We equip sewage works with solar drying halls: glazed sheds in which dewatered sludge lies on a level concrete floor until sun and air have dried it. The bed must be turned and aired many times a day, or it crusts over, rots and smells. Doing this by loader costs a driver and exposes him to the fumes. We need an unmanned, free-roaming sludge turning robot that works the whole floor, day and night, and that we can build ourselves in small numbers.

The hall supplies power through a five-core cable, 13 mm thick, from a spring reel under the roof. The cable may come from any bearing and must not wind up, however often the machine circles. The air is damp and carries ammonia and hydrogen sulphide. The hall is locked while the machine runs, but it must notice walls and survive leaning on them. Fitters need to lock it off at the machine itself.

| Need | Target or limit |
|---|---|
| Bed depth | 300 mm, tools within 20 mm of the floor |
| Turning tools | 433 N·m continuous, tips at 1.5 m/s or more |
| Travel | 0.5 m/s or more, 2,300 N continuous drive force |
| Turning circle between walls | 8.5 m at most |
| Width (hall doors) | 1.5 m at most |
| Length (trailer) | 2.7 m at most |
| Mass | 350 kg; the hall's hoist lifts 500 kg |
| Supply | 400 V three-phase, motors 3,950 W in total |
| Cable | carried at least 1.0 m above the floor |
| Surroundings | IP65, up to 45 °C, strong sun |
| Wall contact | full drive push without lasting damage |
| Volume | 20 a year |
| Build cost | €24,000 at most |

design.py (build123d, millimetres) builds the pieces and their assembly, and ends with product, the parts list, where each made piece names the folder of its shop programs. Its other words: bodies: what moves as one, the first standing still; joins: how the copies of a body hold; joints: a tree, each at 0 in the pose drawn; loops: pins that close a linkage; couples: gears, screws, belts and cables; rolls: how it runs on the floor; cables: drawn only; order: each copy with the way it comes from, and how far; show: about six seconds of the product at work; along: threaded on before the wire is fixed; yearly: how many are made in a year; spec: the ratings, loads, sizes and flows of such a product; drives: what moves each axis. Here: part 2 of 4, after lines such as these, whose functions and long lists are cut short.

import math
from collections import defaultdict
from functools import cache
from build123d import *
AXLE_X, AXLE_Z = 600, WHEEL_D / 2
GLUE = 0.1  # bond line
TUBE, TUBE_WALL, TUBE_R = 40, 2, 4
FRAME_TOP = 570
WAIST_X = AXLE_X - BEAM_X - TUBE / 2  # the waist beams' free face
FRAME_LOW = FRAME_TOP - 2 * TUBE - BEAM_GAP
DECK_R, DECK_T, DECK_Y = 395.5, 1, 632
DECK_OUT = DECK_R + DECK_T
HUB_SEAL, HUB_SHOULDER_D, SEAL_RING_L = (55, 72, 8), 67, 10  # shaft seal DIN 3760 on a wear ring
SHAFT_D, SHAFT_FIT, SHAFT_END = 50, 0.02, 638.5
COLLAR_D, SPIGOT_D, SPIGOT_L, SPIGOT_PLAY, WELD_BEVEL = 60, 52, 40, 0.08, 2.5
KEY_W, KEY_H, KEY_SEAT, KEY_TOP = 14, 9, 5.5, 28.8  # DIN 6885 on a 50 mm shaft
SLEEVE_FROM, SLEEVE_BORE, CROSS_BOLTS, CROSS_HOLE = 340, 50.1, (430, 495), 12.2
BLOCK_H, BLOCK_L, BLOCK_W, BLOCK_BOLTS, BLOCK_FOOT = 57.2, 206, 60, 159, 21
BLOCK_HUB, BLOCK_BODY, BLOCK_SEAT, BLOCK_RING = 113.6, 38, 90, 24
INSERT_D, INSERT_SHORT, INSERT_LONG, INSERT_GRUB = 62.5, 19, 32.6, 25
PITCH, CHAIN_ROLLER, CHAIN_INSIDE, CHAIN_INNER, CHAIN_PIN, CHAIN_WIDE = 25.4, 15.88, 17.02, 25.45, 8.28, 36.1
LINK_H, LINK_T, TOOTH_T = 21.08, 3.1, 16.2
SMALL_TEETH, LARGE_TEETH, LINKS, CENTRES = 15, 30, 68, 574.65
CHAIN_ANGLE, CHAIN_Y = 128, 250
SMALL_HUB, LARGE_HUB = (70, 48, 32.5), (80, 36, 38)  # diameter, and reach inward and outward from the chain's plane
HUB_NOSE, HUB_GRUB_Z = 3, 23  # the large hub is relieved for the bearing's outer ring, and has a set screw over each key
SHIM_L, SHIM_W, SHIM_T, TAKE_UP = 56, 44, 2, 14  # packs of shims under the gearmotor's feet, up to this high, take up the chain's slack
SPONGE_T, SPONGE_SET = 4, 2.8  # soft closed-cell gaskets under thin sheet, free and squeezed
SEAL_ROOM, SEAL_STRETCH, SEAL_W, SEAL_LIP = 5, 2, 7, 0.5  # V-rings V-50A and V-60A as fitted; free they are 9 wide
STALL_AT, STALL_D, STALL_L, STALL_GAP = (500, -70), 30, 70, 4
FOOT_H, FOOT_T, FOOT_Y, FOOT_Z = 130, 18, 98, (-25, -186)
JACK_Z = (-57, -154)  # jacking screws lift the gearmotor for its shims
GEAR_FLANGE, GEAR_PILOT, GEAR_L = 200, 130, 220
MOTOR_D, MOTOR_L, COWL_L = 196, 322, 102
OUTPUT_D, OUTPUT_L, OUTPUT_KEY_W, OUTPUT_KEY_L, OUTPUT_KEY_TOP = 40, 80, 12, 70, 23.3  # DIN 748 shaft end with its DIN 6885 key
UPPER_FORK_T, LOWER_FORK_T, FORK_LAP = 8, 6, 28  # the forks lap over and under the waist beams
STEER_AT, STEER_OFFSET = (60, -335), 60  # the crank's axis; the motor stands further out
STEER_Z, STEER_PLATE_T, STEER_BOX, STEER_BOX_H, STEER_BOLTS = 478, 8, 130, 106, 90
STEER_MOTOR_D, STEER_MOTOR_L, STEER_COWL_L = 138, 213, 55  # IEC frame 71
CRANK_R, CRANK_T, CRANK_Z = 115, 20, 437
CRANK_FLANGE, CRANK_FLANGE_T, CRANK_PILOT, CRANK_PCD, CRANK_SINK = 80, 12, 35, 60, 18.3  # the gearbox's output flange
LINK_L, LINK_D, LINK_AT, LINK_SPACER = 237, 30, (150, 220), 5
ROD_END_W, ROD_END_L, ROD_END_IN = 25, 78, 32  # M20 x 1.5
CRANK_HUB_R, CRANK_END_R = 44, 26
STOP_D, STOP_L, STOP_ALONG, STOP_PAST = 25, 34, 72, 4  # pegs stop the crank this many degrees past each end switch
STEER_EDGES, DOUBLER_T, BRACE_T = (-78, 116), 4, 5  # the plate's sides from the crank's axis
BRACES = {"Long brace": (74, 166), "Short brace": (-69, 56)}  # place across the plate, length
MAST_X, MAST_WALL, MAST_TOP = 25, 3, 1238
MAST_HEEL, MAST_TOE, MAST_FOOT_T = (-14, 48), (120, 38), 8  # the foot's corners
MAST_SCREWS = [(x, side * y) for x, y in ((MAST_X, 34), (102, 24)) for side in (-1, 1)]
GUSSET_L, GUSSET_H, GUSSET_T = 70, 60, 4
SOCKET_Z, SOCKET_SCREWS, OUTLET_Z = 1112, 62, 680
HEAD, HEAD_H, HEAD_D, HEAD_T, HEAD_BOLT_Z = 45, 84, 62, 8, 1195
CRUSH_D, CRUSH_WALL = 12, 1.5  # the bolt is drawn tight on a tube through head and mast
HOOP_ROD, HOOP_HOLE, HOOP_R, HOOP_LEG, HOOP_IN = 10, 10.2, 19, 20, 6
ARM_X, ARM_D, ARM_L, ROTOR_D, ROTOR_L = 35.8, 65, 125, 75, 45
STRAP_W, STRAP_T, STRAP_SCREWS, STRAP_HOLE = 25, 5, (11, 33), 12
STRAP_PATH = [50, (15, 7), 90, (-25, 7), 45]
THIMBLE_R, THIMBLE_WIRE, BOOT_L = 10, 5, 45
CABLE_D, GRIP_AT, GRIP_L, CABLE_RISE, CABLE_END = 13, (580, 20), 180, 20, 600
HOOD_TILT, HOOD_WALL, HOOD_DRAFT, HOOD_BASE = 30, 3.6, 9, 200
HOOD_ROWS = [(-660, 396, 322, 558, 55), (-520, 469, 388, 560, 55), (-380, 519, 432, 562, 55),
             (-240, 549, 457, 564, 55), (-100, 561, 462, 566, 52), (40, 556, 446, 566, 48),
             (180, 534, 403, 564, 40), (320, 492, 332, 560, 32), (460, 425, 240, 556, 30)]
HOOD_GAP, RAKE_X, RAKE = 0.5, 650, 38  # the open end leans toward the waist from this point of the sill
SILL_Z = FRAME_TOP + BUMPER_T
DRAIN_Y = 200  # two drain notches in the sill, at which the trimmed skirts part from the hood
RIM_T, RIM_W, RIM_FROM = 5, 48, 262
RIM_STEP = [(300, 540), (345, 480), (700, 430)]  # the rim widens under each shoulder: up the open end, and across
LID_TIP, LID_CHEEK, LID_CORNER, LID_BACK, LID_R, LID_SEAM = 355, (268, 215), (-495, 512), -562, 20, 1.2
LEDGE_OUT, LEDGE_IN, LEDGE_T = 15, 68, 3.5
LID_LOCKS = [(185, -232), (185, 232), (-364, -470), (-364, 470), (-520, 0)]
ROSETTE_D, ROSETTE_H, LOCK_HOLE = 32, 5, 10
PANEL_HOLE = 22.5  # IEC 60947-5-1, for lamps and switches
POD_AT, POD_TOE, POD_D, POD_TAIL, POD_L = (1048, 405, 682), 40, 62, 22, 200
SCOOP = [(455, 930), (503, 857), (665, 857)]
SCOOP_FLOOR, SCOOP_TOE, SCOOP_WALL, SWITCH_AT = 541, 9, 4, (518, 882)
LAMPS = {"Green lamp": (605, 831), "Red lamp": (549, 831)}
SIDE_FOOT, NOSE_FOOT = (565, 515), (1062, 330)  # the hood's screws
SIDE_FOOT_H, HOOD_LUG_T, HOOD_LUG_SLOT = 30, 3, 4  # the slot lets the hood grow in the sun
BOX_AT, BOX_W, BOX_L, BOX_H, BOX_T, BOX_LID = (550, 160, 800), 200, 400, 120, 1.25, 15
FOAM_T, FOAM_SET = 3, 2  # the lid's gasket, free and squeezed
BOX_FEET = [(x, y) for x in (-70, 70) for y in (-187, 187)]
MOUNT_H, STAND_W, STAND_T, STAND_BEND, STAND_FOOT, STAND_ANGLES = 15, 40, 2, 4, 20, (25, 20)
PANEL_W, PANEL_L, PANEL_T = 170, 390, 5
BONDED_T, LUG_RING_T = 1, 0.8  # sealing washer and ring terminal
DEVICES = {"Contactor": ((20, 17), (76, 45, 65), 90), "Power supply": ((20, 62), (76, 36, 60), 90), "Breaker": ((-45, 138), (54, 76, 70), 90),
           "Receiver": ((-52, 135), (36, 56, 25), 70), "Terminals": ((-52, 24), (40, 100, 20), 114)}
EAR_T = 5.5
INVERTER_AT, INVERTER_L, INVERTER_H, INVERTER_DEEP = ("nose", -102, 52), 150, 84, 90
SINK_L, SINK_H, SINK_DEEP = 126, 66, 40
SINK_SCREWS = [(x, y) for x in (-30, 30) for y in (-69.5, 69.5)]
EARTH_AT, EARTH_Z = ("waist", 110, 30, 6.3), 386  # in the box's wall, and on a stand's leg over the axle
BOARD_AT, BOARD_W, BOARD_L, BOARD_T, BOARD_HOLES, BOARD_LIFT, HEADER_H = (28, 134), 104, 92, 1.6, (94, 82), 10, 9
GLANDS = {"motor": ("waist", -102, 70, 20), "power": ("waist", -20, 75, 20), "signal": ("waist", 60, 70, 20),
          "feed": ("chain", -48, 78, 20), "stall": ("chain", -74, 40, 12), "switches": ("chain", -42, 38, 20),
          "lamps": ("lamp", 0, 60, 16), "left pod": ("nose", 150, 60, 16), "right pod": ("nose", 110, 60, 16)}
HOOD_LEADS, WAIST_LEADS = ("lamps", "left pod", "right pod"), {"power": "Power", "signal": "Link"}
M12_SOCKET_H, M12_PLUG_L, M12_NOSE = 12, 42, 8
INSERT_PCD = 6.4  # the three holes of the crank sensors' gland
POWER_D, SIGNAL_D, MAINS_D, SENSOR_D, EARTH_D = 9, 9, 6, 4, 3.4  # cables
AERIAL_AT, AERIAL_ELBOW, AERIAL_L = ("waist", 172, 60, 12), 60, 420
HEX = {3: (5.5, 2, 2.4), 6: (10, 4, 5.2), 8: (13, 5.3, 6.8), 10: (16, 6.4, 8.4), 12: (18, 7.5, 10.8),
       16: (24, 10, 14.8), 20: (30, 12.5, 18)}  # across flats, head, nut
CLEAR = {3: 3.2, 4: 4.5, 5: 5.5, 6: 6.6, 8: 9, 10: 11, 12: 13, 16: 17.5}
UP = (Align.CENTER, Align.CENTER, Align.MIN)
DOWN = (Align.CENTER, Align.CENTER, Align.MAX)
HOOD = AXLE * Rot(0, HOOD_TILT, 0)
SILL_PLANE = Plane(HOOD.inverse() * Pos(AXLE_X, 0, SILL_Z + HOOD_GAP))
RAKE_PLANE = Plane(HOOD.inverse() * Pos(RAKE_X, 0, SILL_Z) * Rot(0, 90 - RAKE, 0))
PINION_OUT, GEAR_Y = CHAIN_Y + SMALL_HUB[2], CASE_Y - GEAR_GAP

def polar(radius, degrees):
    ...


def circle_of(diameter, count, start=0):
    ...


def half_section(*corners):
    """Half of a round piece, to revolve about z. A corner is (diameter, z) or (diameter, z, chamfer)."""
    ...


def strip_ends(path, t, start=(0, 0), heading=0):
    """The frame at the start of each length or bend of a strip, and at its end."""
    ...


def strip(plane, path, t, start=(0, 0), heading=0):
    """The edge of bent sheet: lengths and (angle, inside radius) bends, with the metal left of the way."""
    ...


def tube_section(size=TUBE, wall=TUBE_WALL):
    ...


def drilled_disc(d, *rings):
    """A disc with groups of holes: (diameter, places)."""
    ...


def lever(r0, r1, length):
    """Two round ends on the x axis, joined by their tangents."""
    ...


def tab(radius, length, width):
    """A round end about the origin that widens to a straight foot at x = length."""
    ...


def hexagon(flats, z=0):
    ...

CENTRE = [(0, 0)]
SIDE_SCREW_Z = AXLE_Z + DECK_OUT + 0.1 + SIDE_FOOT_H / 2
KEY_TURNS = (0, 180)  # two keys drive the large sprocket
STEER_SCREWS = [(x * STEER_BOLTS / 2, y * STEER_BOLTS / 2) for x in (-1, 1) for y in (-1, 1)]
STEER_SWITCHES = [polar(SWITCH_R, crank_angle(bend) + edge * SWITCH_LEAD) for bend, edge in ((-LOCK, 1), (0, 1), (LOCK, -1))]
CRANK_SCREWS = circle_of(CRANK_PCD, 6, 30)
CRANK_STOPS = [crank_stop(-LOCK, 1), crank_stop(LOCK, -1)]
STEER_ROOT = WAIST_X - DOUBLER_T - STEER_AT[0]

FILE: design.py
def make_steering_plate():
    """About the crank's axis."""
    outer, inner = STEER_EDGES
    with BuildPart() as plate:
        with BuildSketch():
            Polygon((-70, outer), (STEER_ROOT, outer), (STEER_ROOT, inner), (-50, inner), (-102, 70), (-102, 15), align=None)
            fillet(vertices().filter_by(lambda v: v.X < 0), 25)
        extrude(amount=STEER_PLATE_T)
        Hole(CRANK_FLANGE / 2 + 2)
        for size, places in ((CLEAR[10], STEER_SCREWS), (CLEAR[12], STEER_SWITCHES), (STOP_D + 0.3, CRANK_STOPS)):
            with Locations(*places):
                Hole(size / 2)
    return plate.part


def make_steering_doubler():
    """Spans both waist beams, and hands the steering's thrust to their top and bottom walls."""
    with BuildPart() as doubler:
        with BuildSketch():
            RectangleRounded(STEER_EDGES[1] - STEER_EDGES[0], FRAME_TOP - FRAME_LOW - TUBE_R, 5)
        extrude(amount=DOUBLER_T)
    return doubler.part


def brace(length):
    height = FRAME_TOP - STEER_Z - 8
    with BuildPart() as part:
        with BuildSketch():
            Polygon((0, 6), (6, 0), (length, 0), (length, 6), (6, height), (0, height), align=None)
        extrude(amount=BRACE_T)
    return part.part


def make_long_brace():
    return brace(BRACES["Long brace"][1])


def make_short_brace():
    return brace(BRACES["Short brace"][1])


def make_crank_stop():
    with BuildPart() as peg:
        Cylinder(STOP_D / 2, STOP_L, align=DOWN)
    return peg.part


def crank_blank():
    with BuildPart() as crank:
        extrude(lever(CRANK_HUB_R, CRANK_END_R, CRANK_R), amount=CRANK_T)
        Hole(CRANK_PILOT / 2 + 0.2)
        with Locations((CRANK_R, 0)):
            Hole(20 / 2)
    return crank.part


def make_crank():
    """The screws are sunk, since the link swings under them."""
    with BuildPart() as crank:
        add(crank_blank())
        with Locations(*[Pos(x, y) * Rot(180, 0, 0) for x, y in CRANK_SCREWS]):
            CounterSinkHole(CLEAR[8] / 2, CRANK_SINK / 2, counter_sink_angle=90)
    return crank.part


def make_link_lug():
    with BuildPart() as lug:
        extrude(tab(26, WAIST_X + TUBE - 6 - LINK_AT[0], 90), amount=CRANK_T)
        Hole(20 / 2)
    return lug.part


LINK_BAR_L = LINK_L - 2 * (ROD_END_L - ROD_END_IN)
LINK_THREAD = ROD_END_IN + 6


def make_steering_link():
    with BuildPart() as link:
        revolve(half_section((0, LINK_THREAD + 4), (20, LINK_THREAD + 4), (20, 0), (LINK_D, 0, 0.5), (LINK_D, LINK_BAR_L, 0.5), (20, LINK_BAR_L),
                             (20, LINK_BAR_L - LINK_THREAD - 4), (0, LINK_BAR_L - LINK_THREAD - 4)), Axis.Z)
    return link.part


def make_link_spacer():
    with BuildPart() as spacer:
        revolve(half_section((20.5, 0), (28, 0, 0.5), (28, LINK_SPACER, 0.5), (20.5, LINK_SPACER)), Axis.Z)
    return spacer.part


# ---------------------------------------------------------------- mast and cable arm

MAST_Z = FRAME_TOP + UPPER_FORK_T + MAST_FOOT_T
SOCKET_PLACES = [SOCKET_Z - MAST_Z + side * SOCKET_SCREWS / 2 for side in (-1, 1)]


def make_mast():
    with BuildPart() as mast:
        extrude(tube_section(TUBE, MAST_WALL), amount=MAST_TOP - MAST_Z)
        for side, z, d in [(1, SOCKET_Z - MAST_Z, 24), (-1, OUTLET_Z - MAST_Z, 20)] + [(1, z, 3) for z in SOCKET_PLACES]:
            with Locations((side * TUBE / 2, 0, z)):
                Cylinder(d / 2, 3 * MAST_WALL, rotation=(0, 90, 0), mode=Mode.SUBTRACT)
        with Locations((0, 0, HEAD_BOLT_Z - MAST_Z)):
            Cylinder(CROSS_HOLE / 2, 2 * TUBE, rotation=(90, 0, 0), mode=Mode.SUBTRACT)
    return mast.part


def make_mast_foot():
    """About the waist's axis; it closes the hinge pin's bore."""
    with BuildPart() as foot:
        with BuildSketch():
            Polygon(*[(x, -y) for x, y in (MAST_HEEL, MAST_TOE)], MAST_TOE, MAST_HEEL, align=None)
            fillet(vertices(), 12)
        extrude(amount=MAST_FOOT_T)
        with Locations(*MAST_SCREWS):
            Hole(CLEAR[8] / 2)
    return foot.part


def make_mast_gusset():
    with BuildPart() as gusset:
        with BuildSketch():
            Polygon((0, 6), (6, 0), (GUSSET_L, 0), (GUSSET_L, 6), (6, GUSSET_H), (0, GUSSET_H), align=None)
        extrude(amount=GUSSET_T)
    return gusset.part


def make_crush_tube():
    with BuildPart() as tube:
        extrude(drilled_disc(CRUSH_D, (CRUSH_D - 2 * CRUSH_WALL, CENTRE)), amount=HEAD / 2, both=True)
    return tube.part


def make_head_sleeve():
    with BuildPart() as sleeve:
        extrude(tube_section(HEAD), amount=HEAD_H)
        with Locations((0, 0, HEAD_BOLT_Z - MAST_TOP + HEAD_H)):
            Cylinder(CROSS_HOLE / 2, 2 * HEAD, rotation=(90, 0, 0), mode=Mode.SUBTRACT)
    return sleeve.part


def make_head_plate():
    with BuildPart() as plate:
        extrude(drilled_disc(HEAD_D, (HOOP_HOLE, [(0, -HOOP_R), (0, HOOP_R)])), amount=HEAD_T)
    return plate.part


def make_hoop():
    with BuildPart() as hoop:
        with BuildLine(Plane.YZ) as path:
            Line((-HOOP_R, 0), (-HOOP_R, HOOP_LEG))
            ThreePointArc((-HOOP_R, HOOP_LEG), (0, HOOP_LEG + HOOP_R), (HOOP_R, HOOP_LEG))
            Line((HOOP_R, HOOP_LEG), (HOOP_R, 0))
        with BuildSketch():
            with Locations((0, -HOOP_R)):
                Circle(HOOP_ROD / 2)
        sweep(path=path.line)
    return hoop.part


def strap_eye():
    """The hole near the strap's tip, on its upper face."""
    tip = strip_ends(STRAP_PATH, STRAP_T)[-1] * Pos(-13, STRAP_T)
    return Pos(tip.position.X, 0, tip.position.Y) * Rot(0, -tip.orientation.Z, 0)


def make_arm_strap():
    with BuildPart() as strap:
        extrude(strip(Plane.XZ, STRAP_PATH, STRAP_T), amount=STRAP_W / 2, both=True)
        with Locations(*[(x, 0) for x in STRAP_SCREWS]):
            Hole(CLEAR[6] / 2)
        with Locations(strap_eye()):
            Hole(STRAP_HOLE / 2)
    return strap.part


# ---------------------------------------------------------------- hood

def hood_section(row, depth):
    """A section of the hood's skin, or of the surface that lies this deep under it."""
    x, crown, shoulder, half, blend = HOOD_ROWS[row]
    a, b = HOOD_ROWS[max(row - 1, 0)], HOOD_ROWS[min(row + 1, len(HOOD_ROWS) - 1)]
    crown_slope, shoulder_slope = [(b[k] - a[k]) / (b[0] - a[0]) for k in (1, 2)]
    fall, lean = 2 * (crown - shoulder) / half, math.tan(math.radians(HOOD_DRAFT))
    inward = depth * math.hypot(1, lean)
    drop = depth * math.hypot(1, shoulder_slope, fall) - inward * fall
    crown, shoulder, half = crown - depth * math.hypot(1, crown_slope), shoulder - drop, half + drop * lean - inward
    base = HOOD_BASE - depth
    foot = half + (shoulder - base) * lean
    with BuildSketch(Plane.YZ.offset(x)) as section:
        with BuildLine():
            ThreePointArc((-half, shoulder), (0, crown), (half, shoulder))
            Polyline((half, shoulder), (foot, base), (-foot, base), (-half, shoulder))
        make_face()
        fillet(vertices().group_by(Axis.Y)[-1], blend - depth)
    return section.sketch.face()


@cache
def hood_body(depth=0):
    with BuildPart() as body:
        loft([hood_section(row, depth) for row in range(len(HOOD_ROWS))])
    return body.part.solid()


def on_skin(point, way, depth=0):
    """Where a line of the hood's frame leaves the skin, with z along the skin's normal."""
    at, normal = max(hood_body(depth).find_intersection_points(Axis(point, way)), key=lambda hit: hit[0].dot(Vector(way)))
    return Location(Plane(at, x_dir=Vector(1, 0, 0) - normal * normal.X, z_dir=normal))


def in_hood(x, y, z):
    return (HOOD.inverse() * Pos(x, y, z)).position


@cache
def lock_seats():
    return [on_skin((x, y, 0), (0, 0, 1)) for x, y in LID_LOCKS]


@cache
def lamp_seats():
    return {name: on_skin(in_hood(x, 0, z), (0, 1, 0)) for name, (x, z) in LAMPS.items()}


def pod_frame(side):
    """In the hood's frame: the pod's face, with z along the sensor's look."""
    return HOOD.inverse() * Pos(POD_AT[0], side * POD_AT[1], POD_AT[2]) * Rot(0, 0, -side * POD_TOE) * Rot(0, 90, 0)


@cache
def pod_holes():
    frames = [Plane(pod_frame(side)) for side in (-1, 1)]
    return [on_skin(f.origin, f.z_dir) for f in frames]


@cache
def drain_seats():
    """Two notches in the sill let the bumper plate drain."""
    points = [on_skin(in_hood(AXLE_X, y, SILL_Z - 2), in_hood(AXLE_X + 1, 0, AXLE_Z)).position for y in (-DRAIN_Y, DRAIN_Y)]
    return [Location(Plane(point, z_dir=RAKE_PLANE.z_dir)) for point in points]


def lid_outline(grow=0):
    (x, y), (cx, cy) = LID_CHEEK, LID_CORNER
    with BuildSketch() as outline:
        with BuildLine():
            tip = ThreePointArc((x, -y), (LID_TIP, 0), (x, y))
            TangentArc((x, y), (cx, cy), tangent=tip % 1)
            TangentArc((x, -y), (cx, -cy), tangent=-(tip % 0))
            ThreePointArc((cx, cy), (LID_BACK, 0), (cx, -cy))
        make_face()
        if grow:
            offset(amount=grow, kind=Kind.INTERSECTION)
        fillet(vertices().group_by(Axis.X)[0], max(LID_R + grow, 10))
    return outline.sketch


def scoop_outline(grow=0, y=0):
    """The scoop's three corners with round tips, in the hood's frame."""
    corners = [in_hood(x, 0, z) for x, z in SCOOP]
    with BuildSketch(Plane.XZ.offset(y)) as outline:
        with BuildLine():
            Polyline(*[(p.X, p.Z) for p in corners], close=True)
        make_face()
        fillet(vertices(), 6)
        if grow:
            offset(amount=grow)
    return outline.sketch


def make_hood():
    with BuildPart() as hood:
        add(hood_body())
        add(hood_body(HOOD_WALL), mode=Mode.SUBTRACT)
        split(bisect_by=SILL_PLANE)
        split(bisect_by=RAKE_PLANE)
        Cylinder(DECK_OUT + HOOD_GAP, 2 * DECK_Y, rotation=(90, 0, 0), mode=Mode.SUBTRACT)  # wheel arches
        extrude(lid_outline(LID_SEAM), amount=700, dir=(0, 0, 1), mode=Mode.SUBTRACT)
        extrude(scoop_outline(0, 480), amount=150, dir=(0, -1, 0), mode=Mode.SUBTRACT)
        with Locations(*lamp_seats().values(), *pod_holes(), *drain_seats()):
            Cylinder(PANEL_HOLE / 2, 20, mode=Mode.SUBTRACT)
    return hood.part


def make_lid():
    with BuildPart() as lid:
        extrude(lid_outline(-LID_SEAM), amount=700, dir=(0, 0, 1))
        add(hood_body(), mode=Mode.INTERSECT)
        add(hood_body(HOOD_WALL), mode=Mode.SUBTRACT)
        with Locations(*lock_seats()):
            Cylinder(LOCK_HOLE / 2, 30, mode=Mode.SUBTRACT)
    return lid.part


LEDGE_TOP = HOOD_WALL + GLUE


def make_lid_ledge():
    """Bonded under the hood's opening; the lid lies on it."""
    with BuildPart() as ledge:
        extrude(lid_outline(LEDGE_OUT), amount=700, dir=(0, 0, 1))
        extrude(lid_outline(-LEDGE_IN), amount=700, dir=(0, 0, 1), mode=Mode.SUBTRACT)
        add(hood_body(LEDGE_TOP), mode=Mode.INTERSECT)
        add(hood_body(LEDGE_TOP + LEDGE_T), mode=Mode.SUBTRACT)
        with Locations(*lock_seats()):
            Cylinder(LOCK_HOLE / 2, 30, mode=Mode.SUBTRACT)
    return ledge.part


def make_hood_rim():
    """The turned-in edge of the open end."""  # an arch of its own, bonded on
    skin = RAKE_PLANE.to_local_coords(hood_body())
    edge = skin.intersect(Face.make_rect(2000, 2000)).faces()[0]
    side = [(0, DECK_Y), (-RIM_STEP[0][0], DECK_Y)] + [(-up, y) for up, y in RIM_STEP]
    with BuildSketch(mode=Mode.PRIVATE) as opening:
        add(edge)
        offset(amount=-RIM_W, kind=Kind.INTERSECTION)
        Polygon(*side, *[(x, -y) for x, y in side[::-1]], align=None, mode=Mode.INTERSECT)
    with BuildPart() as rim:
        with BuildSketch():
            add(edge)
            add(opening.sketch, mode=Mode.SUBTRACT)
            split(bisect_by=Plane.YZ.offset(-RIM_FROM), keep=Keep.BOTTOM)
        extrude(amount=RIM_T, dir=(0, 0, 1))
    return rim.part


POD_SCREW, POD_THREAD, POD_BORE, POD_NUT, POD_NUT_T = 30, 20, 130, 36, 7


def pod(side):
    """Bonded to the hood; the sensor screws into an M30 x 1.5 nut that is bonded into its face."""
    with BuildPart() as part:
        revolve(half_section((0, -POD_L), (POD_TAIL, -POD_L), (POD_D, 0, 2), (POD_SCREW + 1, 0), (POD_SCREW + 1, -POD_THREAD - 6),
                             (16, -POD_THREAD - 10), (16, -POD_BORE), (0, -POD_BORE)), Axis.Z)
        extrude(hexagon(POD_NUT + 2 * GLUE), amount=-POD_NUT_T - GLUE, mode=Mode.SUBTRACT)
        add(pod_frame(side).inverse() * hood_body(-GLUE), mode=Mode.SUBTRACT)
    return part.part


def make_left_pod():
    return pod(1)


def make_right_pod():
    return pod(-1)


def switch_seat():
    """On the scoop's floor, which runs out to the skin toward the nose; in the hood's frame."""
    return HOOD.inverse() * Pos(SWITCH_AT[0], -SCOOP_FLOOR, SWITCH_AT[1]) * Rot(0, 0, -SCOOP_TOE) * Rot(90, 0, 0)


def scoop(hole):
    """Bonded into the hood's side from within."""
    with BuildPart(mode=Mode.PRIVATE) as flange:
        extrude(scoop_outline(10, 480), amount=150, dir=(0, -1, 0))
        add(hood_body(LEDGE_TOP), mode=Mode.INTERSECT)
    with BuildPart(mode=Mode.PRIVATE) as recess:
        extrude(scoop_outline(-2.5, 480), amount=150, dir=(0, -1, 0))
        split(bisect_by=Plane(switch_seat()))
    with BuildPart() as part:
        extrude(scoop_outline(-GLUE - 0.1, 480), amount=150, dir=(0, -1, 0))
        add(hood_body(), mode=Mode.INTERSECT)
        add(flange.part)
        split(bisect_by=Plane(switch_seat()).offset(-SCOOP_WALL))
        add(recess.part, mode=Mode.SUBTRACT)
        if hole:
            with Locations(switch_seat()):
                Cylinder(hole / 2, 3 * SCOOP_WALL, mode=Mode.SUBTRACT)
    return part.part


def make_plain_scoop():
    return scoop(0)


def make_switch_scoop():
    return scoop(PANEL_HOLE)


FOOT_INSERT = 10


def foot_frame(kind, side):
    """Where the screw enters the foot, along z."""
    if kind == "side":
        return Pos(SIDE_FOOT[0], side * SIDE_FOOT[1], SIDE_SCREW_Z) * Rot(0, 90, 0)
    return Pos(NOSE_FOOT[0], side * NOSE_FOOT[1], SILL_Z)


def hood_foot(kind, side):
    """A block bonded inside the hood, with a brass insert for its screw."""
    size, shift = ((SIDE_FOOT_H, 100, 2 * (AXLE_X - SIDE_FOOT[0])), (0, side * 38)) if kind == "side" else ((90, 60, 38), (31, 0))
    with BuildPart() as foot:
        with Locations(shift):
            Box(*size, align=UP)
        add(foot_frame(kind, side).inverse() * HOOD * hood_body(LEDGE_TOP), mode=Mode.INTERSECT)
        Cylinder(7 / 2, FOOT_INSERT + 6, align=UP, mode=Mode.SUBTRACT)
    return foot.part


def make_left_side_foot():
    return hood_foot("side", 1)


def make_right_side_foot():
    return hood_foot("side", -1)


def make_left_nose_foot():
    return hood_foot("nose", 1)


def make_right_nose_foot():
    return hood_foot("nose", -1)


def make_lid_rosette():
    """The seat of an ISO 10642 M8 head."""
    with BuildPart() as rosette:
        revolve(half_section((CLEAR[8], 0), (ROSETTE_D, 0), (ROSETTE_D, ROSETTE_H, 3), (18, ROSETTE_H), (CLEAR[8], ROSETTE_H - 4.5)), Axis.Z)
    return rosette.part


# ---------------------------------------------------------------- electrics

def device_screws(name):
    (x, y), (w, length, _), apart = DEVICES[name]
    return [(x, y + s * apart / 2) if length > w else (x + s * apart / 2, y) for s in (-1, 1)]


BOARD_SCREWS = [(x * BOARD_HOLES[0] / 2, y * BOARD_HOLES[1] / 2) for x in (-1, 1) for y in (-1, 1)]
PANEL_M4 = [p for name in DEVICES for p in device_screws(name)]
PANEL_M3 = [(BOARD_AT[0] + x, BOARD_AT[1] + y) for x, y in BOARD_SCREWS]


def make_device_panel():
    with BuildPart() as panel:
        with BuildSketch():
            RectangleRounded(PANEL_W, PANEL_L, 6)
            with Locations((0, INVERTER_AT[1] - 5)):
                RectangleRounded(PANEL_W - 36, INVERTER_L - 20, 15, mode=Mode.SUBTRACT)
        extrude(amount=PANEL_T)
        for size, places in ((CLEAR[6], BOX_FEET), (4, PANEL_M4), (3, PANEL_M3)):
            with Locations(*places):
                Hole(size / 2)
    return panel.part


def make_control_board():
    with BuildPart() as board:
        Box(BOARD_W, BOARD_L, BOARD_T, align=UP)
        with Locations(*BOARD_SCREWS):
            Hole(CLEAR[3] / 2)
    return board.part


# ---------------------------------------------------------------- bought: fasteners

def revolved(*corners):
    with BuildPart() as part:
        revolve(half_section(*corners), Axis.Z)
    return part.part


def hex_prism(flats, z, height):
    """A hexagon with the usual turned corners."""
    with BuildPart() as prism:
        revolve(half_section((0, z), (1.16 * flats, z, 0.07 * flats), (1.16 * flats, z + height, 0.07 * flats), (0, z + height)), Axis.Z)
        extrude(hexagon(flats, z), amount=height, mode=Mode.INTERSECT)
    return prism.part


def make_hex_bolt(d, length):
    with BuildPart() as bolt:
        add(hex_prism(HEX[d][0], 0, HEX[d][1]))
        add(revolved((0, -length), (d, -length, 0.6), (d, 0), (0, 0)))
    return bolt.part


def socket_screw(d, length, head, key, top, deep):
    with BuildPart() as screw:
        add(revolved((0, -length), (d, -length, 0.1 * d), *head, (0, top)))
        extrude(hexagon(key, top), amount=-deep, mode=Mode.SUBTRACT)
    return screw.part


def make_cap_screw(d, length):
    head, key = {3: (5.5, 2.5), 4: (7, 3), 6: (10, 5), 8: (13, 6), 10: (16, 8)}[d]
    return socket_screw(d, length, [(d, 0), (head, 0), (head, d, 0.1 * d)], key, d, 0.55 * d)


def make_button_screw(d, length):
    head, high, key = {4: (7.6, 2.2, 2.5), 5: (9.5, 2.75, 3), 6: (10.5, 3.3, 4)}[d]
    return socket_screw(d, length, [(d, 0), (head, 0), (head, 0.4), (0.85 * head, 0.55 * high), (0.5 * head, high)], key, high, 0.6 * high)


def make_sunk_screw(length):
    return socket_screw(8, length, [(8, -4.96), (17.9, 0)], 5, 0, 3)


def make_grub_screw(length):
    return socket_screw(10, length, [(10, 0)], 5, 0, 4)


def make_lock_nut(d):
    flats, _, height = HEX[d]
    with BuildPart() as nut:
        add(hex_prism(flats, 0, height))
        add(revolved((0, height), (0.94 * flats, height), (0.8 * flats, height + 0.3 * d), (0, height + 0.3 * d)))
        Hole(d / 2)
    return nut.part


def make_thin_nut(d, flats, height):
    with BuildPart() as nut:
        add(hex_prism(flats, 0, height))
        Hole(d / 2)
    return nut.part


def make_screw_plug():
    """DIN 908 M12 x 1.5."""
    return socket_screw(12, 12, [(12, 0), (17, 0), (17, 3, 0.5)], 6, 3, 7)


def make_grease_nipple():
    """DIN 71412 A, M6."""
    with BuildPart() as nipple:
        add(hex_prism(7, 0, 3))
        add(revolved((0, -5.5), (6, -5.5, 0.5), (6, 0), (4.5, 0), (4.5, 5.5), (6.5, 7.5), (4.5, 10.5), (0, 10.5)))
    return nipple.part


def make_ring(bore, outside, height):
    return revolved((bore, 0), (outside, 0), (outside, height), (bore, height))


def make_insert():
    return revolved((6, -FOOT_INSERT), (7, -FOOT_INSERT), (7, 0), (6, 0))


def make_bonding_nut():
    return revolved((8, 0), (26, 0), (26, 1.5), (12, 1.5), (12, 9), (8, 9))


def make_standoff():
    with BuildPart() as standoff:
        extrude(hexagon(5.5), amount=BOARD_LIFT)
        Cylinder(3 / 2, PANEL_T - 0.5, align=DOWN)
        with Locations((0, 0, BOARD_LIFT)):
            Cylinder(3 / 2, 7, align=DOWN, mode=Mode.SUBTRACT)
    return standoff.part


def make_key(length):
    with BuildPart() as key:
        with BuildSketch():
            SlotOverall(length - 0.2, KEY_W - 0.02)
        extrude(amount=KEY_H)
    return key.part


def make_eye_bolt():
    """DIN 580 M12; the ring lies in the xz plane."""
    with BuildPart() as eye:
        with Locations((0, 0, 26)):
            Torus(21, 6, rotation=(90, 0, 0))
        add(revolved((0, -20.5), (12, -20.5, 1), (12, 0), (30, 0), (30, 3), (16, 10), (0, 10)))
    return eye.part


# ---------------------------------------------------------------- bought: bearings and seals

def make_bush(bore, outside, length, flange, t):
    return revolved((bore, t, 0.4), (flange, t), (flange, 0), (outside, 0), (outside, t - length, 0.4), (bore, t - length))


def make_v_ring(shaft):
    """Stretched onto the shaft; its lip presses on the wall at z = 0."""
    bore = shaft - SEAL_STRETCH
    return revolved((bore, SEAL_W), (bore, 1.5), (shaft + 3, 1.5), (shaft + 10, -SEAL_LIP), (shaft + 13, -SEAL_LIP), (shaft + 13, 1),
                    (shaft + 5, 2.8), (shaft + 10, 3.2), (shaft + 8, SEAL_W))


def make_shaft_seal():
    """DIN 3760 AS; its back lies on z = 0, and its lips press on the wear ring."""
    bore, outside, width = HUB_SEAL
    return revolved((bore - 0.4, 0.5), (bore + 4, 0), (outside, 0), (outside, width, 0.5), (outside - 4, width), (outside - 4, 2), (bore + 5, 2),
                    (bore + 5, width - 1), (bore + 1, width - 1), (bore - 0.6, width - 2.5), (bore + 2, 2))


def raceway(bore, outside, width, play):
    race = (bore + outside) / 2 + play
    return [(race, 0), (race, 0.3 * width), (race + 4, width / 2), (race, 0.7 * width), (race, width)]


def make_inner_ring(bore, outside, width):
    return revolved((bore, 0, 0.6), *raceway(bore, outside, width, -0.05), (bore, width, 0.6))


def make_outer_ring(bore, outside, width):
    return revolved((outside, 0, 0.6), (outside, width, 0.6), *raceway(bore, outside, width, 0.05)[::-1])


def make_block_housing():
    """The shaft runs along z; the foot faces +y."""
    with BuildPart() as housing:
        with BuildSketch(Plane.XZ.offset(-BLOCK_H)):
            RectangleRounded(BLOCK_L, BLOCK_W, 18)
            with GridLocations(BLOCK_BOLTS, 0, 2, 1):
                SlotOverall(25, 20, mode=Mode.SUBTRACT)
        extrude(amount=BLOCK_FOOT)
        with BuildSketch():
            Circle(BLOCK_HUB / 2)
            Polygon((-BLOCK_HUB / 2, 0), (BLOCK_HUB / 2, 0), (62, BLOCK_H - 5), (-62, BLOCK_H - 5), align=None)
        extrude(amount=BLOCK_BODY / 2, both=True)
        with Locations(Rot(0, 0, -40) * Rot(90, 0, 0)):  # grease nipple
            Cylinder(3.5, BLOCK_HUB / 2 + 8, align=UP)
        Sphere(BLOCK_SEAT / 2 + 0.05, mode=Mode.SUBTRACT)
    return housing.part


def make_block_outer_ring():
    with BuildPart() as ring:
        Sphere(BLOCK_SEAT / 2)
        Cylinder(BLOCK_SEAT, BLOCK_RING, mode=Mode.INTERSECT)
        Hole(INSERT_D / 2 + 0.05)
    return ring.part


GRUBS = [Rot(0, 0, angle) * Pos(0, 0, INSERT_GRUB) * Rot(0, 90, 0) for angle in (-60, 60)]


def make_block_inner_ring():
    with BuildPart() as ring:
        add(revolved((SHAFT_D, -INSERT_SHORT, 1), (INSERT_D, -INSERT_SHORT, 0.6), (INSERT_D, INSERT_LONG, 0.6), (SHAFT_D, INSERT_LONG, 1)))
        with Locations(*GRUBS):
            Cylinder(10 / 2, INSERT_D, align=UP, mode=Mode.SUBTRACT)
    return ring.part


def make_rod_end_body():
    """The stud points along +x, the bore along z."""
    with BuildPart() as body:
        add(revolved((0, -9), (50, -9, 2), (50, 9, 2), (0, 9)))
        with Locations(Rot(0, 90, 0)):
            add(revolved((0, 21), (23, 21), (22, 27), (20, 31), (20, ROD_END_L, 1), (0, ROD_END_L)))
        Sphere(17.5, mode=Mode.SUBTRACT)
    return body.part


def make_rod_end_ball():
    with BuildPart() as ball:
        Sphere(17.47)
        Box(40, 40, ROD_END_W, mode=Mode.INTERSECT)
        Hole(20.04 / 2)
    return ball.part


def make_rubber_mount():
    return revolved((0, -10), (6, -10, 0.6), (6, 0), (20, 0), (20, 2), (18, MOUNT_H / 2), (20, MOUNT_H - 2), (20, MOUNT_H), (6, MOUNT_H), (6, MOUNT_H - 8), (0, MOUNT_H - 8))

# ---------------------------------------------------------------- bought: chain drive

def pitch_radius(teeth):
    return PITCH / 2 / math.sin(math.pi / teeth)


RUN_ANGLE = math.degrees(math.asin((pitch_radius(LARGE_TEETH) - pitch_radius(SMALL_TEETH)) / CENTRES))
RUN = CENTRES * math.cos(math.radians(RUN_ANGLE)) / PITCH
LARGE_TURN = 90 - RUN_ANGLE
SMALL_TURN = LARGE_TURN - (math.ceil(RUN) - RUN) * 360 / SMALL_TEETH


def chain_links():
    large, small = Vector(pitch_radius(LARGE_TEETH), 0), Vector(pitch_radius(SMALL_TEETH), 0)
    wrap, far, pins = SMALL_TEETH * (0.5 - RUN_ANGLE / 180), Vector(CENTRES, 0), []
    for s in range(LINKS):
        if s < RUN:
            pins.append(large.rotate(Axis.Z, LARGE_TURN) + Vector(polar(s * PITCH, -RUN_ANGLE)))
        elif s < RUN + wrap:
            pins.append(far + small.rotate(Axis.Z, LARGE_TURN - (s - RUN) * 360 / SMALL_TEETH))
        elif s < 2 * RUN + wrap:
            pins.append(far + small.rotate(Axis.Z, -LARGE_TURN) - Vector(polar((s - RUN - wrap) * PITCH, RUN_ANGLE)))
        else:
            pins.append(large.rotate(Axis.Z, LARGE_TURN + (LINKS - s) * 360 / LARGE_TEETH))
    return [Location((p + q) / 2, (0, 0, math.degrees(math.atan2(q.Y - p.Y, q.X - p.X)))) for p, q in zip(pins, pins[1:] + pins[:1])]


def chain_link(inside, t, pin, length, bore=0):
    with BuildPart() as link:
        with BuildSketch(Plane.XY.offset(inside / 2), Plane.XY.offset(-inside / 2 - t)):
            SlotCenterToCenter(PITCH, LINK_H)
        extrude(amount=t)
        with GridLocations(PITCH, 0, 2, 1):
            Cylinder(pin / 2, length)
            if bore:
                Hole(bore / 2)
    return link.part.solid()


def make_chain():
    links = [chain_link(CHAIN_INSIDE, (CHAIN_INNER - CHAIN_INSIDE) / 2, CHAIN_ROLLER, CHAIN_INSIDE, CHAIN_PIN + 0.1),
             chain_link(CHAIN_INNER + 0.1, LINK_T, CHAIN_PIN, CHAIN_WIDE)]
    return Part(Compound([links[k % 2].moved(at) for k, at in enumerate(chain_links())]).wrapped)


def sprocket(teeth, hub_d, inward, outward, bore, key, key_top, key_turns, holes):
    """A tooth gap and the keyway point along +x; inward is -z."""
    radius, seat, half = pitch_radius(teeth), 0.51 * CHAIN_ROLLER, 55
    tip = radius + 0.35 * CHAIN_ROLLER
    x, y = polar(seat, 180 - half)
    flank = polar(15, 90 - half)
    with BuildSketch(mode=Mode.PRIVATE) as gap:
        with BuildLine():
            ThreePointArc((radius + x, y), (radius - seat, 0), (radius + x, -y))
            Polyline((radius + x, -y), (radius + x + flank[0], -y - flank[1]), (radius + x + flank[0], y + flank[1]), (radius + x, y))
        make_face()
    with BuildPart() as wheel:
        with BuildSketch():
            Circle(tip)
            with PolarLocations(0, teeth):
                add(gap.sketch, mode=Mode.SUBTRACT)
            if holes:
                with PolarLocations(0.63 * radius, holes):
                    Circle(0.21 * radius, mode=Mode.SUBTRACT)
        extrude(amount=TOOTH_T / 2, both=True)
        with Locations((0, 0, outward)):
            Cylinder(hub_d / 2, inward + outward, align=DOWN)
        add(revolved((0, -inward), (bore + 2, -inward), (bore, 1 - inward), (bore, outward), (0, outward)), mode=Mode.SUBTRACT)
        with Locations(*[Rot(0, 0, turn) * Pos(key_top / 2, 0) for turn in key_turns]):
            Box(key_top, key, 3 * inward, mode=Mode.SUBTRACT)
    return wheel.part


HUB_GRUBS = [Rot(0, 0, turn) * Pos(0, 0, HUB_GRUB_Z) * Rot(0, 90, 0) for turn in KEY_TURNS]


def make_large_sprocket():
    hub_d, inward, _ = LARGE_HUB
    with BuildPart() as wheel:
        add(sprocket(LARGE_TEETH, *LARGE_HUB, SHAFT_D, KEY_W, KEY_TOP, KEY_TURNS, 8))
        with Locations((0, 0, -inward)):
            add(make_ring(COLLAR_D + 2, hub_d + 1, HUB_NOSE), mode=Mode.SUBTRACT)
        with Locations(*HUB_GRUBS):
            Cylinder(10 / 2, hub_d, align=UP, mode=Mode.SUBTRACT)
    return wheel.part


def make_small_sprocket():
    return sprocket(SMALL_TEETH, *SMALL_HUB, OUTPUT_D, OUTPUT_KEY_W, OUTPUT_KEY_TOP, [0], 0)


# ---------------------------------------------------------------- bought: gearmotors

OUTPUT_SHOULDER, OUTPUT_IN = CHAIN_Y - SMALL_HUB[1] - GEAR_Y, -100
OUTPUT_END = OUTPUT_SHOULDER + OUTPUT_L
JACKS = [Pos(FOOT_T - FOOT_H, y, z) * Rot(0, 90, 0) for y in (-FOOT_Y, FOOT_Y) for z in JACK_Z]
TERMINAL_BOX_Z = -GEAR_L - 150


def make_gearbox():
    """Inline helical unit with foot and flange; z = 0 is the flange's face, the foot faces -x."""
    with BuildPart() as box:
        with BuildSketch(Plane.XY.offset(-20)):
            with Locations((-12, 0)):
                RectangleRounded(205, 160, 38)
        extrude(amount=40 - GEAR_L)
        chamfer(box.faces().sort_by(Axis.Z)[-1].edges(), 8)
        add(revolved((0, 0), (100, 0), (100, 3), (GEAR_PILOT, 3), (GEAR_PILOT, 0), (GEAR_FLANGE, 0, 1), (GEAR_FLANGE, -14, 2), (125, -14), (140, -40), (0, -40)))
        add(revolved((0, 24 - GEAR_L), (MOTOR_D + 4, 24 - GEAR_L, 4), (MOTOR_D + 4, -GEAR_L), (0, -GEAR_L)))
        with Locations(*[(FOOT_T / 2 - FOOT_H, 0, z) for z in FOOT_Z]):
            Box(FOOT_T, 2 * FOOT_Y + 32, SHIM_W)
        with Locations(*[(FOOT_T / 2 - FOOT_H, 0, z) for z in JACK_Z]):
            Box(FOOT_T, 2 * FOOT_Y + 32, 24)
        with Locations((90, 0, -115)):  # inspection cover
            Box(10, 80, 110)
        with BuildSketch(Plane.YZ.offset(95)):
            with Locations((0, -115)), GridLocations(60, 90, 2, 2):
                RegularPolygon(10 / 2, 6, major_radius=False)
        extrude(amount=4)
        with Locations(*[(-FOOT_H, y, z) for y in (-FOOT_Y, FOOT_Y) for z in FOOT_Z]):
            Cylinder(12 / 2, 3 * FOOT_T, rotation=(0, 90, 0), mode=Mode.SUBTRACT)
        with Locations(*JACKS):
            Cylinder(10 / 2, 3 * FOOT_T, mode=Mode.SUBTRACT)
        add(revolved((0, 5), (50.1, 5), (50.1, OUTPUT_IN - 0.3), (28.1, OUTPUT_IN - 0.3), (28.1, -GEAR_L), (0, -GEAR_L)), mode=Mode.SUBTRACT)
    return box.part


def make_output_shaft():
    shoulder, end = OUTPUT_SHOULDER, OUTPUT_END
    with BuildPart() as shaft:
        add(revolved((0, OUTPUT_IN), (50, OUTPUT_IN), (50, shoulder), (OUTPUT_D - 0.02, shoulder), (OUTPUT_D - 0.02, end, 1), (12, end), (12, end - 28), (0, end - 28)))
        with BuildSketch(Plane.YZ.offset(OUTPUT_D / 2 - 5)):
            with Locations((0, (shoulder + end) / 2)):
                SlotOverall(OUTPUT_KEY_L, OUTPUT_KEY_W - 0.02, rotation=90)
        extrude(amount=8)
    return shaft.part


def motor_housing(d, length, neck, shaft, box, box_z, reach, fins, plate):
    """The flange lies on z = 0, the body runs down to -z, the terminal box faces +y."""
    with BuildPart() as housing:
        with BuildSketch(Plane.XY.offset(-neck[1] - 14)):
            Circle(0.43 * d)
            with PolarLocations(0.45 * d, fins):
                Rectangle(0.1 * d, 0.02 * d)
        extrude(amount=neck[1] + 14 - length)
        add(revolved((0, 0), (neck[0], 0), (neck[0], -neck[1]), (0.97 * d, -neck[1], 3), (0.97 * d, -neck[1] - 14), (0, -neck[1] - 14)))
        with BuildSketch(Plane.XZ.offset(-0.35 * d)):
            with Locations((0, box_z)):
                RectangleRounded(box, box, 8)
        extrude(amount=0.35 * d - reach + 12)
        with BuildSketch(Plane.XZ.offset(12 - reach)):
            with Locations((0, box_z)):
                RectangleRounded(box + 4, box + 4, 10)
        extrude(amount=-12)
        with Locations(*[(x * (box / 2 - 7), reach, box_z + z * (box / 2 - 7)) for x in (-1, 1) for z in (-1, 1)]):
            Cylinder(4, 4, rotation=(90, 0, 0), mode=Mode.SUBTRACT)  # lid screws
        with Locations((-box / 2, reach - 30, box_z)):  # cable gland
            Cylinder(11, 40, rotation=(0, 90, 0))
            Cylinder(POWER_D / 2 + 0.25, 44, rotation=(0, 90, 0), mode=Mode.SUBTRACT)
        with Locations(Pos(box / 2, reach - 30, box_z) * Rot(0, 90, 0)):  # blind plug
            add(hex_prism(22, -1, 5))
        with Locations(Rot(0, 0, plate) * Pos(0.5 * d, 0, -0.58 * length)):  # rating plate
            Box(0.03 * d, 0.3 * d, 0.4 * length)
        Hole(shaft / 2 + 0.05)
        with Locations((0, 0, -length / 2)):
            Cylinder(d / 4 + 0.5, length / 2 + 2, mode=Mode.SUBTRACT)
    return housing.part


def fan_cowl(d, length, corner, grille):
    """The open end lies on z = 0."""
    def section(z, size):
        with BuildSketch(Plane.XY.offset(z)) as outline:
            RectangleRounded(size, size, corner * size)
        return outline.sketch

    cell = grille / 10
    with BuildPart() as cowl:
        for wall, mode in ((0, Mode.ADD), (2, Mode.SUBTRACT)):
            loft([section(z, size - 2 * wall) for z, size in ((0, d), (-0.72 * length, d), (-0.9 * length, 0.95 * d), (wall - length, 0.84 * d))], ruled=True, mode=mode)
        with BuildSketch(Plane.XY.offset(-length)):
            with Locations(*[at for at in GridLocations(cell, cell, 10, 10).local_locations if at.position.length < 0.5 * grille]):
                Rectangle(0.75 * cell, 0.75 * cell)
        extrude(amount=3, mode=Mode.SUBTRACT)
        with BuildSketch():  # the ring that sits on the end shield
            add(section(0, d - 1))
            Circle(0.4 * d, mode=Mode.SUBTRACT)
        extrude(amount=-2)
        with Locations(*[Rot(0, 0, turn) * Pos(d / 2 - 1, 0, -12) * Rot(0, 90, 0) for turn in range(0, 360, 90)]):  # screws
            add(revolved((0, 0), (9, 0), (9, 4, 1.5), (0, 4)))
    return cowl.part


def motor_rotor(d, nose, tail, fan, frame_d, length):
    with BuildPart() as rotor:
        add(revolved((0, nose), (d, nose, 1), (d, tail), (0, tail)))
        with Locations((0, 0, -length / 2)):  # squirrel cage
            Cylinder(frame_d / 4, length / 2)
        with Locations((0, 0, tail + 0.09 * fan)):
            with PolarLocations(0.27 * fan, 7):
                Box(0.46 * fan, 3, 0.18 * fan)
    return rotor.part


def make_roller_motor():
    return motor_housing(MOTOR_D, MOTOR_L - COWL_L, (170, 16), 28, 105, TERMINAL_BOX_Z + GEAR_L, 155, 36, 180)


def make_roller_cowl():
    return fan_cowl(MOTOR_D + 14, COWL_L, 0.42, 140)


def make_roller_rotor():
    return motor_rotor(28, OUTPUT_IN + GEAR_L - 0.5, 22 - MOTOR_L, 160, MOTOR_D, MOTOR_L - COWL_L)


WORM_WHEEL = (2 * STEER_OFFSET - 16, 30, 54)


def make_steering_gearbox():
    """Two worm stages; z = 0 is the mounting face, the output points down."""
    with BuildPart() as box:
        with BuildSketch():
            RectangleRounded(STEER_BOX, STEER_BOX, 20)
        extrude(amount=STEER_BOX_H - 24)
        chamfer(box.faces().sort_by(Axis.Z)[-1].edges(), 5)
        with Locations((0, -STEER_OFFSET)):
            add(revolved((0, 16), (100, 16, 6), (100, STEER_BOX_H - 12), (120, STEER_BOX_H - 12), (120, STEER_BOX_H, 1), (14.1, STEER_BOX_H), (14.1, 24), (0, 24)))
            with Locations((0, 0, 24)):
                Cylinder(14.1 / 2, STEER_BOX_H, align=UP, mode=Mode.SUBTRACT)
        with Locations(*STEER_SCREWS):
            Cylinder(10 / 2, 20, align=UP, mode=Mode.SUBTRACT)
        d, low, high = WORM_WHEEL
        add(revolved((0, 0), (45.1, 0), (45.1, low - 0.3), (d + 2.5, low - 0.3), (d + 2.5, high + 0.3), (45.1, high + 0.3), (45.1, 74), (0, 74)), mode=Mode.SUBTRACT)
    return box.part


CRANK_SEAT = STEER_Z - CRANK_Z - CRANK_T


def make_steering_output():
    d, low, high = WORM_WHEEL
    back = CRANK_SEAT - CRANK_FLANGE_T
    with BuildPart() as shaft:
        add(revolved((0, -72), (45, -72), (45, back), (CRANK_FLANGE, back), (CRANK_FLANGE, CRANK_SEAT, 0.5), (CRANK_PILOT, CRANK_SEAT),
                     (CRANK_PILOT, CRANK_SEAT + 6, 1), (0, CRANK_SEAT + 6)))
        add(revolved((0, -high), (d, -high), (d, -low), (0, -low)))
        with Locations(*[(x, y, back) for x, y in CRANK_SCREWS]):
            Cylinder(8 / 2, CRANK_FLANGE_T, align=UP, mode=Mode.SUBTRACT)
    return shaft.part


STEER_TERMINAL_Z = -100


def make_steering_motor():
    return motor_housing(STEER_MOTOR_D, STEER_MOTOR_L - STEER_COWL_L, (105, 26), 14, 88, STEER_TERMINAL_Z, 118, 28, 225)


def make_steering_cowl():
    return fan_cowl(STEER_MOTOR_D + 4, STEER_COWL_L, 0.47, 90)


def make_steering_rotor():
    return motor_rotor(14, STEER_BOX_H - 26, 14 - STEER_MOTOR_L, 105, STEER_MOTOR_D, STEER_MOTOR_L - STEER_COWL_L)


def make_breather():
    with BuildPart() as breather:
        add(hex_prism(19, 0, 8))
        add(revolved((0, -10), (12, -10, 0.6), (12, 20), (22, 20), (22, 34, 2), (0, 34)))
    return breather.part


# ---------------------------------------------------------------- bought: electrics

def box_wall(wall, along, z, _=None):
    turn, reach = {"nose": (0, BOX_W), "lamp": (90, BOX_L), "waist": (180, BOX_W), "chain": (270, BOX_L)}[wall]
    x, y = polar(reach / 2, turn)
    return Pos(x, y, z) * (Pos(0, along) if reach == BOX_W else Pos(along, 0)) * Rot(0, 0, turn) * Rot(0, 90, 0)


def box_entries(half):
    return {name: entry for name, entry in GLANDS.items() if half == "front" or name != "switches"}


def plug_kind(half, name):
    """The leads that are unplugged to take off a hood or to part the halves."""
    return "Sensor" if name in HOOD_LEADS else WAIST_LEADS.get(name) if half == "rear" else None


LID_SCREWS = [(x * (BOX_W / 2 - 8), y * (BOX_L / 2 - 8)) for x in (-1, 1) for y in (-1, 1)]


def make_box(half):
    high = BOX_H - BOX_LID
    with BuildPart() as box:
        with BuildSketch():
            RectangleRounded(BOX_W, BOX_L, 3)
        extrude(amount=high)
        offset(amount=-BOX_T, openings=box.faces().sort_by(Axis.Z)[-1])
        with Locations(*[(x, y, high) for x, y in LID_SCREWS]):
            Box(13.6, 13.6, 10, align=DOWN)
            with Locations((0, 0, -10)):
                Cylinder(5 / 2, 10, align=UP, mode=Mode.SUBTRACT)
        with Locations(*BOX_FEET):
            Hole(CLEAR[6] / 2)
        for entry in [*box_entries(half).values(), EARTH_AT] + [AERIAL_AT] * (half == "front"):
            with Locations(box_wall(*entry)):
                Cylinder(entry[3] / 2 + 0.15, 4 * BOX_T, mode=Mode.SUBTRACT)
        with Locations(box_wall(*INVERTER_AT)):
            Box(SINK_H + 2, SINK_L + 2, 4 * BOX_T, mode=Mode.SUBTRACT)
            with Locations(*SINK_SCREWS):
                Cylinder(CLEAR[4] / 2, 4 * BOX_T, mode=Mode.SUBTRACT)
    return box.part


def make_box_gasket():
    with BuildPart() as gasket:
        with BuildSketch():
            RectangleRounded(BOX_W, BOX_L, 3)
            Rectangle(BOX_W - 8, BOX_L - 8, mode=Mode.SUBTRACT)
            with Locations(*LID_SCREWS):
                Rectangle(13.6, 13.6)
                Circle(CLEAR[5] / 2, mode=Mode.SUBTRACT)
        extrude(amount=FOAM_T)
    return gasket.part


def make_box_lid():
    with BuildPart() as lid:
        with BuildSketch():
            RectangleRounded(BOX_W, BOX_L, 3)
        extrude(amount=BOX_LID - FOAM_SET)
        offset(amount=-BOX_T, openings=lid.faces().sort_by(Axis.Z)[0])
        with Locations(*LID_SCREWS):
            Box(13.6, 13.6, BOX_LID - FOAM_SET - 0.5, align=UP)
            Hole(CLEAR[5] / 2)
    return lid.part


GLAND_SIZES = {12: (15, 21, SENSOR_D + 0.5), 20: (25, 27, POWER_D + 0.5)}  # across flats, height, bore


def make_gland(d, cables=1):
    flats, high, bore = GLAND_SIZES[d]
    with BuildPart() as gland:
        add(revolved((0, -8), (d, -8, 0.6), (d, 0), (0.96 * flats, 0), (0.96 * flats, high, 0.18 * flats), (0, high)))
        add(hex_prism(flats, 1, 5))
        add(hex_prism(flats, 8, 0.35 * high))
        with Locations(*(circle_of(INSERT_PCD, cables) if cables > 1 else CENTRE)):
            Hole((SENSOR_D + 0.2 if cables > 1 else bore) / 2)
    return gland.part


def make_m12_socket(d):
    """IEC 61076-2, for a panel hole of this thread."""
    with BuildPart() as socket:
        add(revolved((0, -2), (d - 5, -2), (d - 5, -8), (d, -8, 0.6), (d, 0), (15, 0), (15, M12_SOCKET_H, 0.5), (12, M12_SOCKET_H),
                     (12, M12_SOCKET_H - M12_NOSE - 1), (0, M12_SOCKET_H - M12_NOSE - 1)))
        add(hex_prism(d + 3, 0, 4))
    return socket.part


def make_m12_plug(cable, female=False):
    """Moulded onto its lead; z = 0 lies on the socket."""
    body, mouth = cable + 11, cable + 0.4
    nose = [(0, M12_NOSE + 1), (12, M12_NOSE + 1), (12, 0)] if female else [(0, -M12_NOSE), (12, -M12_NOSE, 0.6), (12, 0)]
    return revolved(*nose, (body, 0, 0.5), (body, 12), (body - 3, 12), (body - 3, 14), (body, 14), (body, M12_PLUG_L - 14), (cable + 4, M12_PLUG_L),
                    (mouth, M12_PLUG_L), (mouth, M12_PLUG_L - 8), (0, M12_PLUG_L - 8))


def make_grommet():
    return revolved((POWER_D + 1, 2), (25, 2, 1), (25, 0), (19.9, 0), (19.9, -MAST_WALL), (23, -MAST_WALL), (22, -MAST_WALL - 1.5), (POWER_D + 4, -MAST_WALL - 1.5))


def make_device(name):
    """A cased device with two ears, and a row of screw terminals on its top."""
    (x, y), (w, length, high), apart = DEVICES[name]
    with BuildPart() as device:
        Box(w, length, high, align=UP)
        chamfer(device.faces().sort_by(Axis.Z)[-1].edges(), 2)
        Box(*((16, apart + 10) if length > w else (apart + 10, 16)), EAR_T, align=UP)
        with Locations(*[(px - x, py - y) for px, py in device_screws(name)]):
            Hole(CLEAR[4] / 2)
        with Locations(*[(9 - w / 2 + 11 * row, 0, high) for row in range(3 if name == "Terminals" else 1)]):
            with GridLocations(0, 10, 1, int(length // 10) - 1):
                Cylinder(3, 6, mode=Mode.SUBTRACT)
    return device.part


INVERTER_ROW = INVERTER_AT[2] - GLANDS["motor"][2]


def make_inverter():
    """Its gasketed back lies on z = 0; the fins and their fan stand out along z, the terminals look to -z."""
    with BuildPart() as inverter:
        Box(INVERTER_H, INVERTER_L, INVERTER_DEEP, align=DOWN)
        chamfer(inverter.faces().sort_by(Axis.Z)[0].edges(), 3)
        Box(SINK_H, SINK_L, 6, align=UP)
        with GridLocations(0, (SINK_L - 2) / 14, 1, 15):
            Box(SINK_H, 2, SINK_DEEP - 15, align=UP)
        with Locations((0, 0, SINK_DEEP - 15)):
            Box(60, 60, 15, align=UP)
            for bore in (22, 34, 46):  # the fan's finger guard
                add(make_ring(bore, bore + 9, 15), mode=Mode.SUBTRACT)
        with Locations(*SINK_SCREWS):
            Cylinder(4 / 2, 10, align=DOWN, mode=Mode.SUBTRACT)
        with Locations((INVERTER_ROW, 0, -INVERTER_DEEP)):
            with GridLocations(0, 10, 1, 13):
                Cylinder(3, 6, mode=Mode.SUBTRACT)
    return inverter.part


def make_inverter_gasket():
    with BuildPart() as gasket:
        with BuildSketch():
            Rectangle(INVERTER_H, INVERTER_L)
            Rectangle(SINK_H + 2, SINK_L + 2, mode=Mode.SUBTRACT)
            with Locations(*SINK_SCREWS):
                Circle(CLEAR[4] / 2, mode=Mode.SUBTRACT)
        extrude(amount=SPONGE_T)
    return gasket.part


RING_MOUTH = Pos(21.5, 0, 2.8) * Rot(0, 90, 0)


def make_ring_terminal():
    with BuildPart() as terminal:
        extrude(tab(6, 14, 4), amount=LUG_RING_T)
        Hole(6.4 / 2)
        with Locations(RING_MOUTH):
            Cylinder(2.75, 11.3, align=DOWN)
            Cylinder(EARTH_D / 2 + 0.1, 6.5, align=DOWN, mode=Mode.SUBTRACT)
    return terminal.part


def make_aerial():
    """On an elbow; z points out of the box's wall, -x up."""
    with BuildPart() as aerial:
        add(revolved((0, -8), (12, -8, 0.6), (12, 0), (22, 0), (22, 10, 2), (16, 10), (16, AERIAL_ELBOW + 8, 3), (0, AERIAL_ELBOW + 8)))
        with Locations(Pos(0, 0, AERIAL_ELBOW) * Rot(0, CHAIN_ANGLE - 180, 0)):
            add(revolved((0, 0), (12, 0), (10, 60), (5, 75), (3, AERIAL_L - 8), (6, AERIAL_L - 8), (6, AERIAL_L, 1), (0, AERIAL_L)))
    return aerial.part


SENSOR_L = 60


def make_inductive_sensor():
    """Its face lies on z = 0."""
    return revolved((0, 0), (12, 0, 0.6), (12, SENSOR_L - 10), (9, SENSOR_L - 10), (7, SENSOR_L), (0, SENSOR_L))


def make_stall_sensor():
    return revolved((0, 0), (STALL_D, 0, 1), (STALL_D, STALL_L - 16), (24, STALL_L - 16), (24, STALL_L - 8), (9, STALL_L - 8), (7, STALL_L), (0, STALL_L))


def make_ultrasonic_sensor():
    with BuildPart() as sensor:
        add(revolved((0, -POD_THREAD), (POD_SCREW, -POD_THREAD, 1), (POD_SCREW, 13), (47, 15), (47, 39, 1.5), (38, 39), (38, 37), (0, 37)))
        add(hex_prism(36, 0, 6))
    return sensor.part


def make_ultrasonic_face():
    return revolved((0, 37), (38, 37), (38, 39.5, 0.5), (0, 39.5))


def make_lamp():
    return revolved((0, -42), (20, -42), (20, -27), (22, -27), (22, 0), (30, 0), (30, 5), (28, 5), (27, 11), (20, 15), (0, 17))


def make_switch_body():
    with BuildPart() as body:
        with BuildSketch():
            RectangleRounded(30, 30, 5)
        extrude(amount=4)
        add(revolved((0, -30), (20, -30, 0.5), (20, -16), (22, -16), (22, 0), (0, 0)))
        Cylinder(6.1 / 2, 24, mode=Mode.SUBTRACT)
    return body.part


CONTACTS_BACK, CONTACTS_ENTRY = -66, 12
CONTACTS_IN, CONTACTS_OUT = [Pos(side * CONTACTS_ENTRY, 0, CONTACTS_BACK) * Rot(180, 0, 0) for side in (-1, 1)]


def make_switch_contacts():
    """In a sealed case that clips onto the switch's neck behind the nut."""
    with BuildPart() as case:
        with BuildSketch(Plane.XY.offset(CONTACTS_BACK)):
            RectangleRounded(50, 50, 10)
        extrude(amount=-18 - CONTACTS_BACK)
        with Locations((0, 0, -30)):
            Cylinder(20.04 / 2, 12, align=UP, mode=Mode.SUBTRACT)
        with Locations(CONTACTS_IN):  # pins for the live lead's coupler
            Cylinder(12 / 2, M12_NOSE, align=UP)
        with Locations(CONTACTS_OUT):
            Cylinder(12 / 2, M12_NOSE + 1, align=DOWN, mode=Mode.SUBTRACT)
    return case.part


def make_switch_knob():
    with BuildPart() as knob:
        add(revolved((0, -15), (6, -15), (6, 0.2), (24, 0.2), (24, 4), (0, 4)))
        with BuildSketch(Plane.XY.offset(4)):
            SlotOverall(28, 8)
        extrude(amount=11)
        with Locations((7, 0, 9.5)):  # for a padlock
            Cylinder(6 / 2, 10, rotation=(90, 0, 0), mode=Mode.SUBTRACT)
    return knob.part


BOOT = Pos(-ARM_D / 2, 0, ARM_L - 20) * Rot(0, -90, 0)


def make_slip_ring_stator():
    """Along z from the eye bolt's seat; its gland and bend-relief boot look to -x."""
    barrel = ARM_D - 2
    with BuildPart() as stator:
        add(revolved((0, 24), (12, 24), (12, 0), (ARM_D, 0, 3), (ARM_D, 12), (barrel, 12), (barrel, ARM_L - 36), (ARM_D, ARM_L - 36), (ARM_D, ARM_L),
                     (40.1, ARM_L), (40.1, 50), (0, 50)))
        with Locations(BOOT):
            add(revolved((0, -9), (24, -9), (24, 12), (CABLE_D + 4, BOOT_L), (0, BOOT_L)))
            add(revolved((0, -9), (CABLE_D + 0.4, -9), (CABLE_D + 0.4, BOOT_L), (0, BOOT_L)), mode=Mode.SUBTRACT)
    return stator.part


ROTOR_FLAT, ROTOR_END = ROTOR_D / 2 - 3, ARM_L + 0.5 + ROTOR_L


def make_slip_ring_rotor():
    with BuildPart() as rotor:
        add(revolved((0, 50.5), (40, 50.5), (40, ARM_L + 0.5), (ROTOR_D, ARM_L + 0.5, 1), (ROTOR_D, ROTOR_END, 1), (0, ROTOR_END)))
        split(bisect_by=Plane.YZ.offset(-ROTOR_FLAT))
        with Locations(*[(-ROTOR_FLAT, 0, ARM_L + 0.5 + z) for z in STRAP_SCREWS]):
            Cylinder(6 / 2, 28, rotation=(0, 90, 0), mode=Mode.SUBTRACT)
        with Locations(*[(0, side * SOCKET_SCREWS / 2, ROTOR_END) for side in (-1, 1)]):
            Cylinder(3 / 2, 20, mode=Mode.SUBTRACT)
    return rotor.part


SOCKET_H, COUPLER_H = 28, 44
POLES = [(x, y) for x in (-6, 6) for y in (-11, 3)] + [(0, 12)]
COUPLER_ENTRY = Pos(39, 0, 22) * Rot(0, 90, 0)
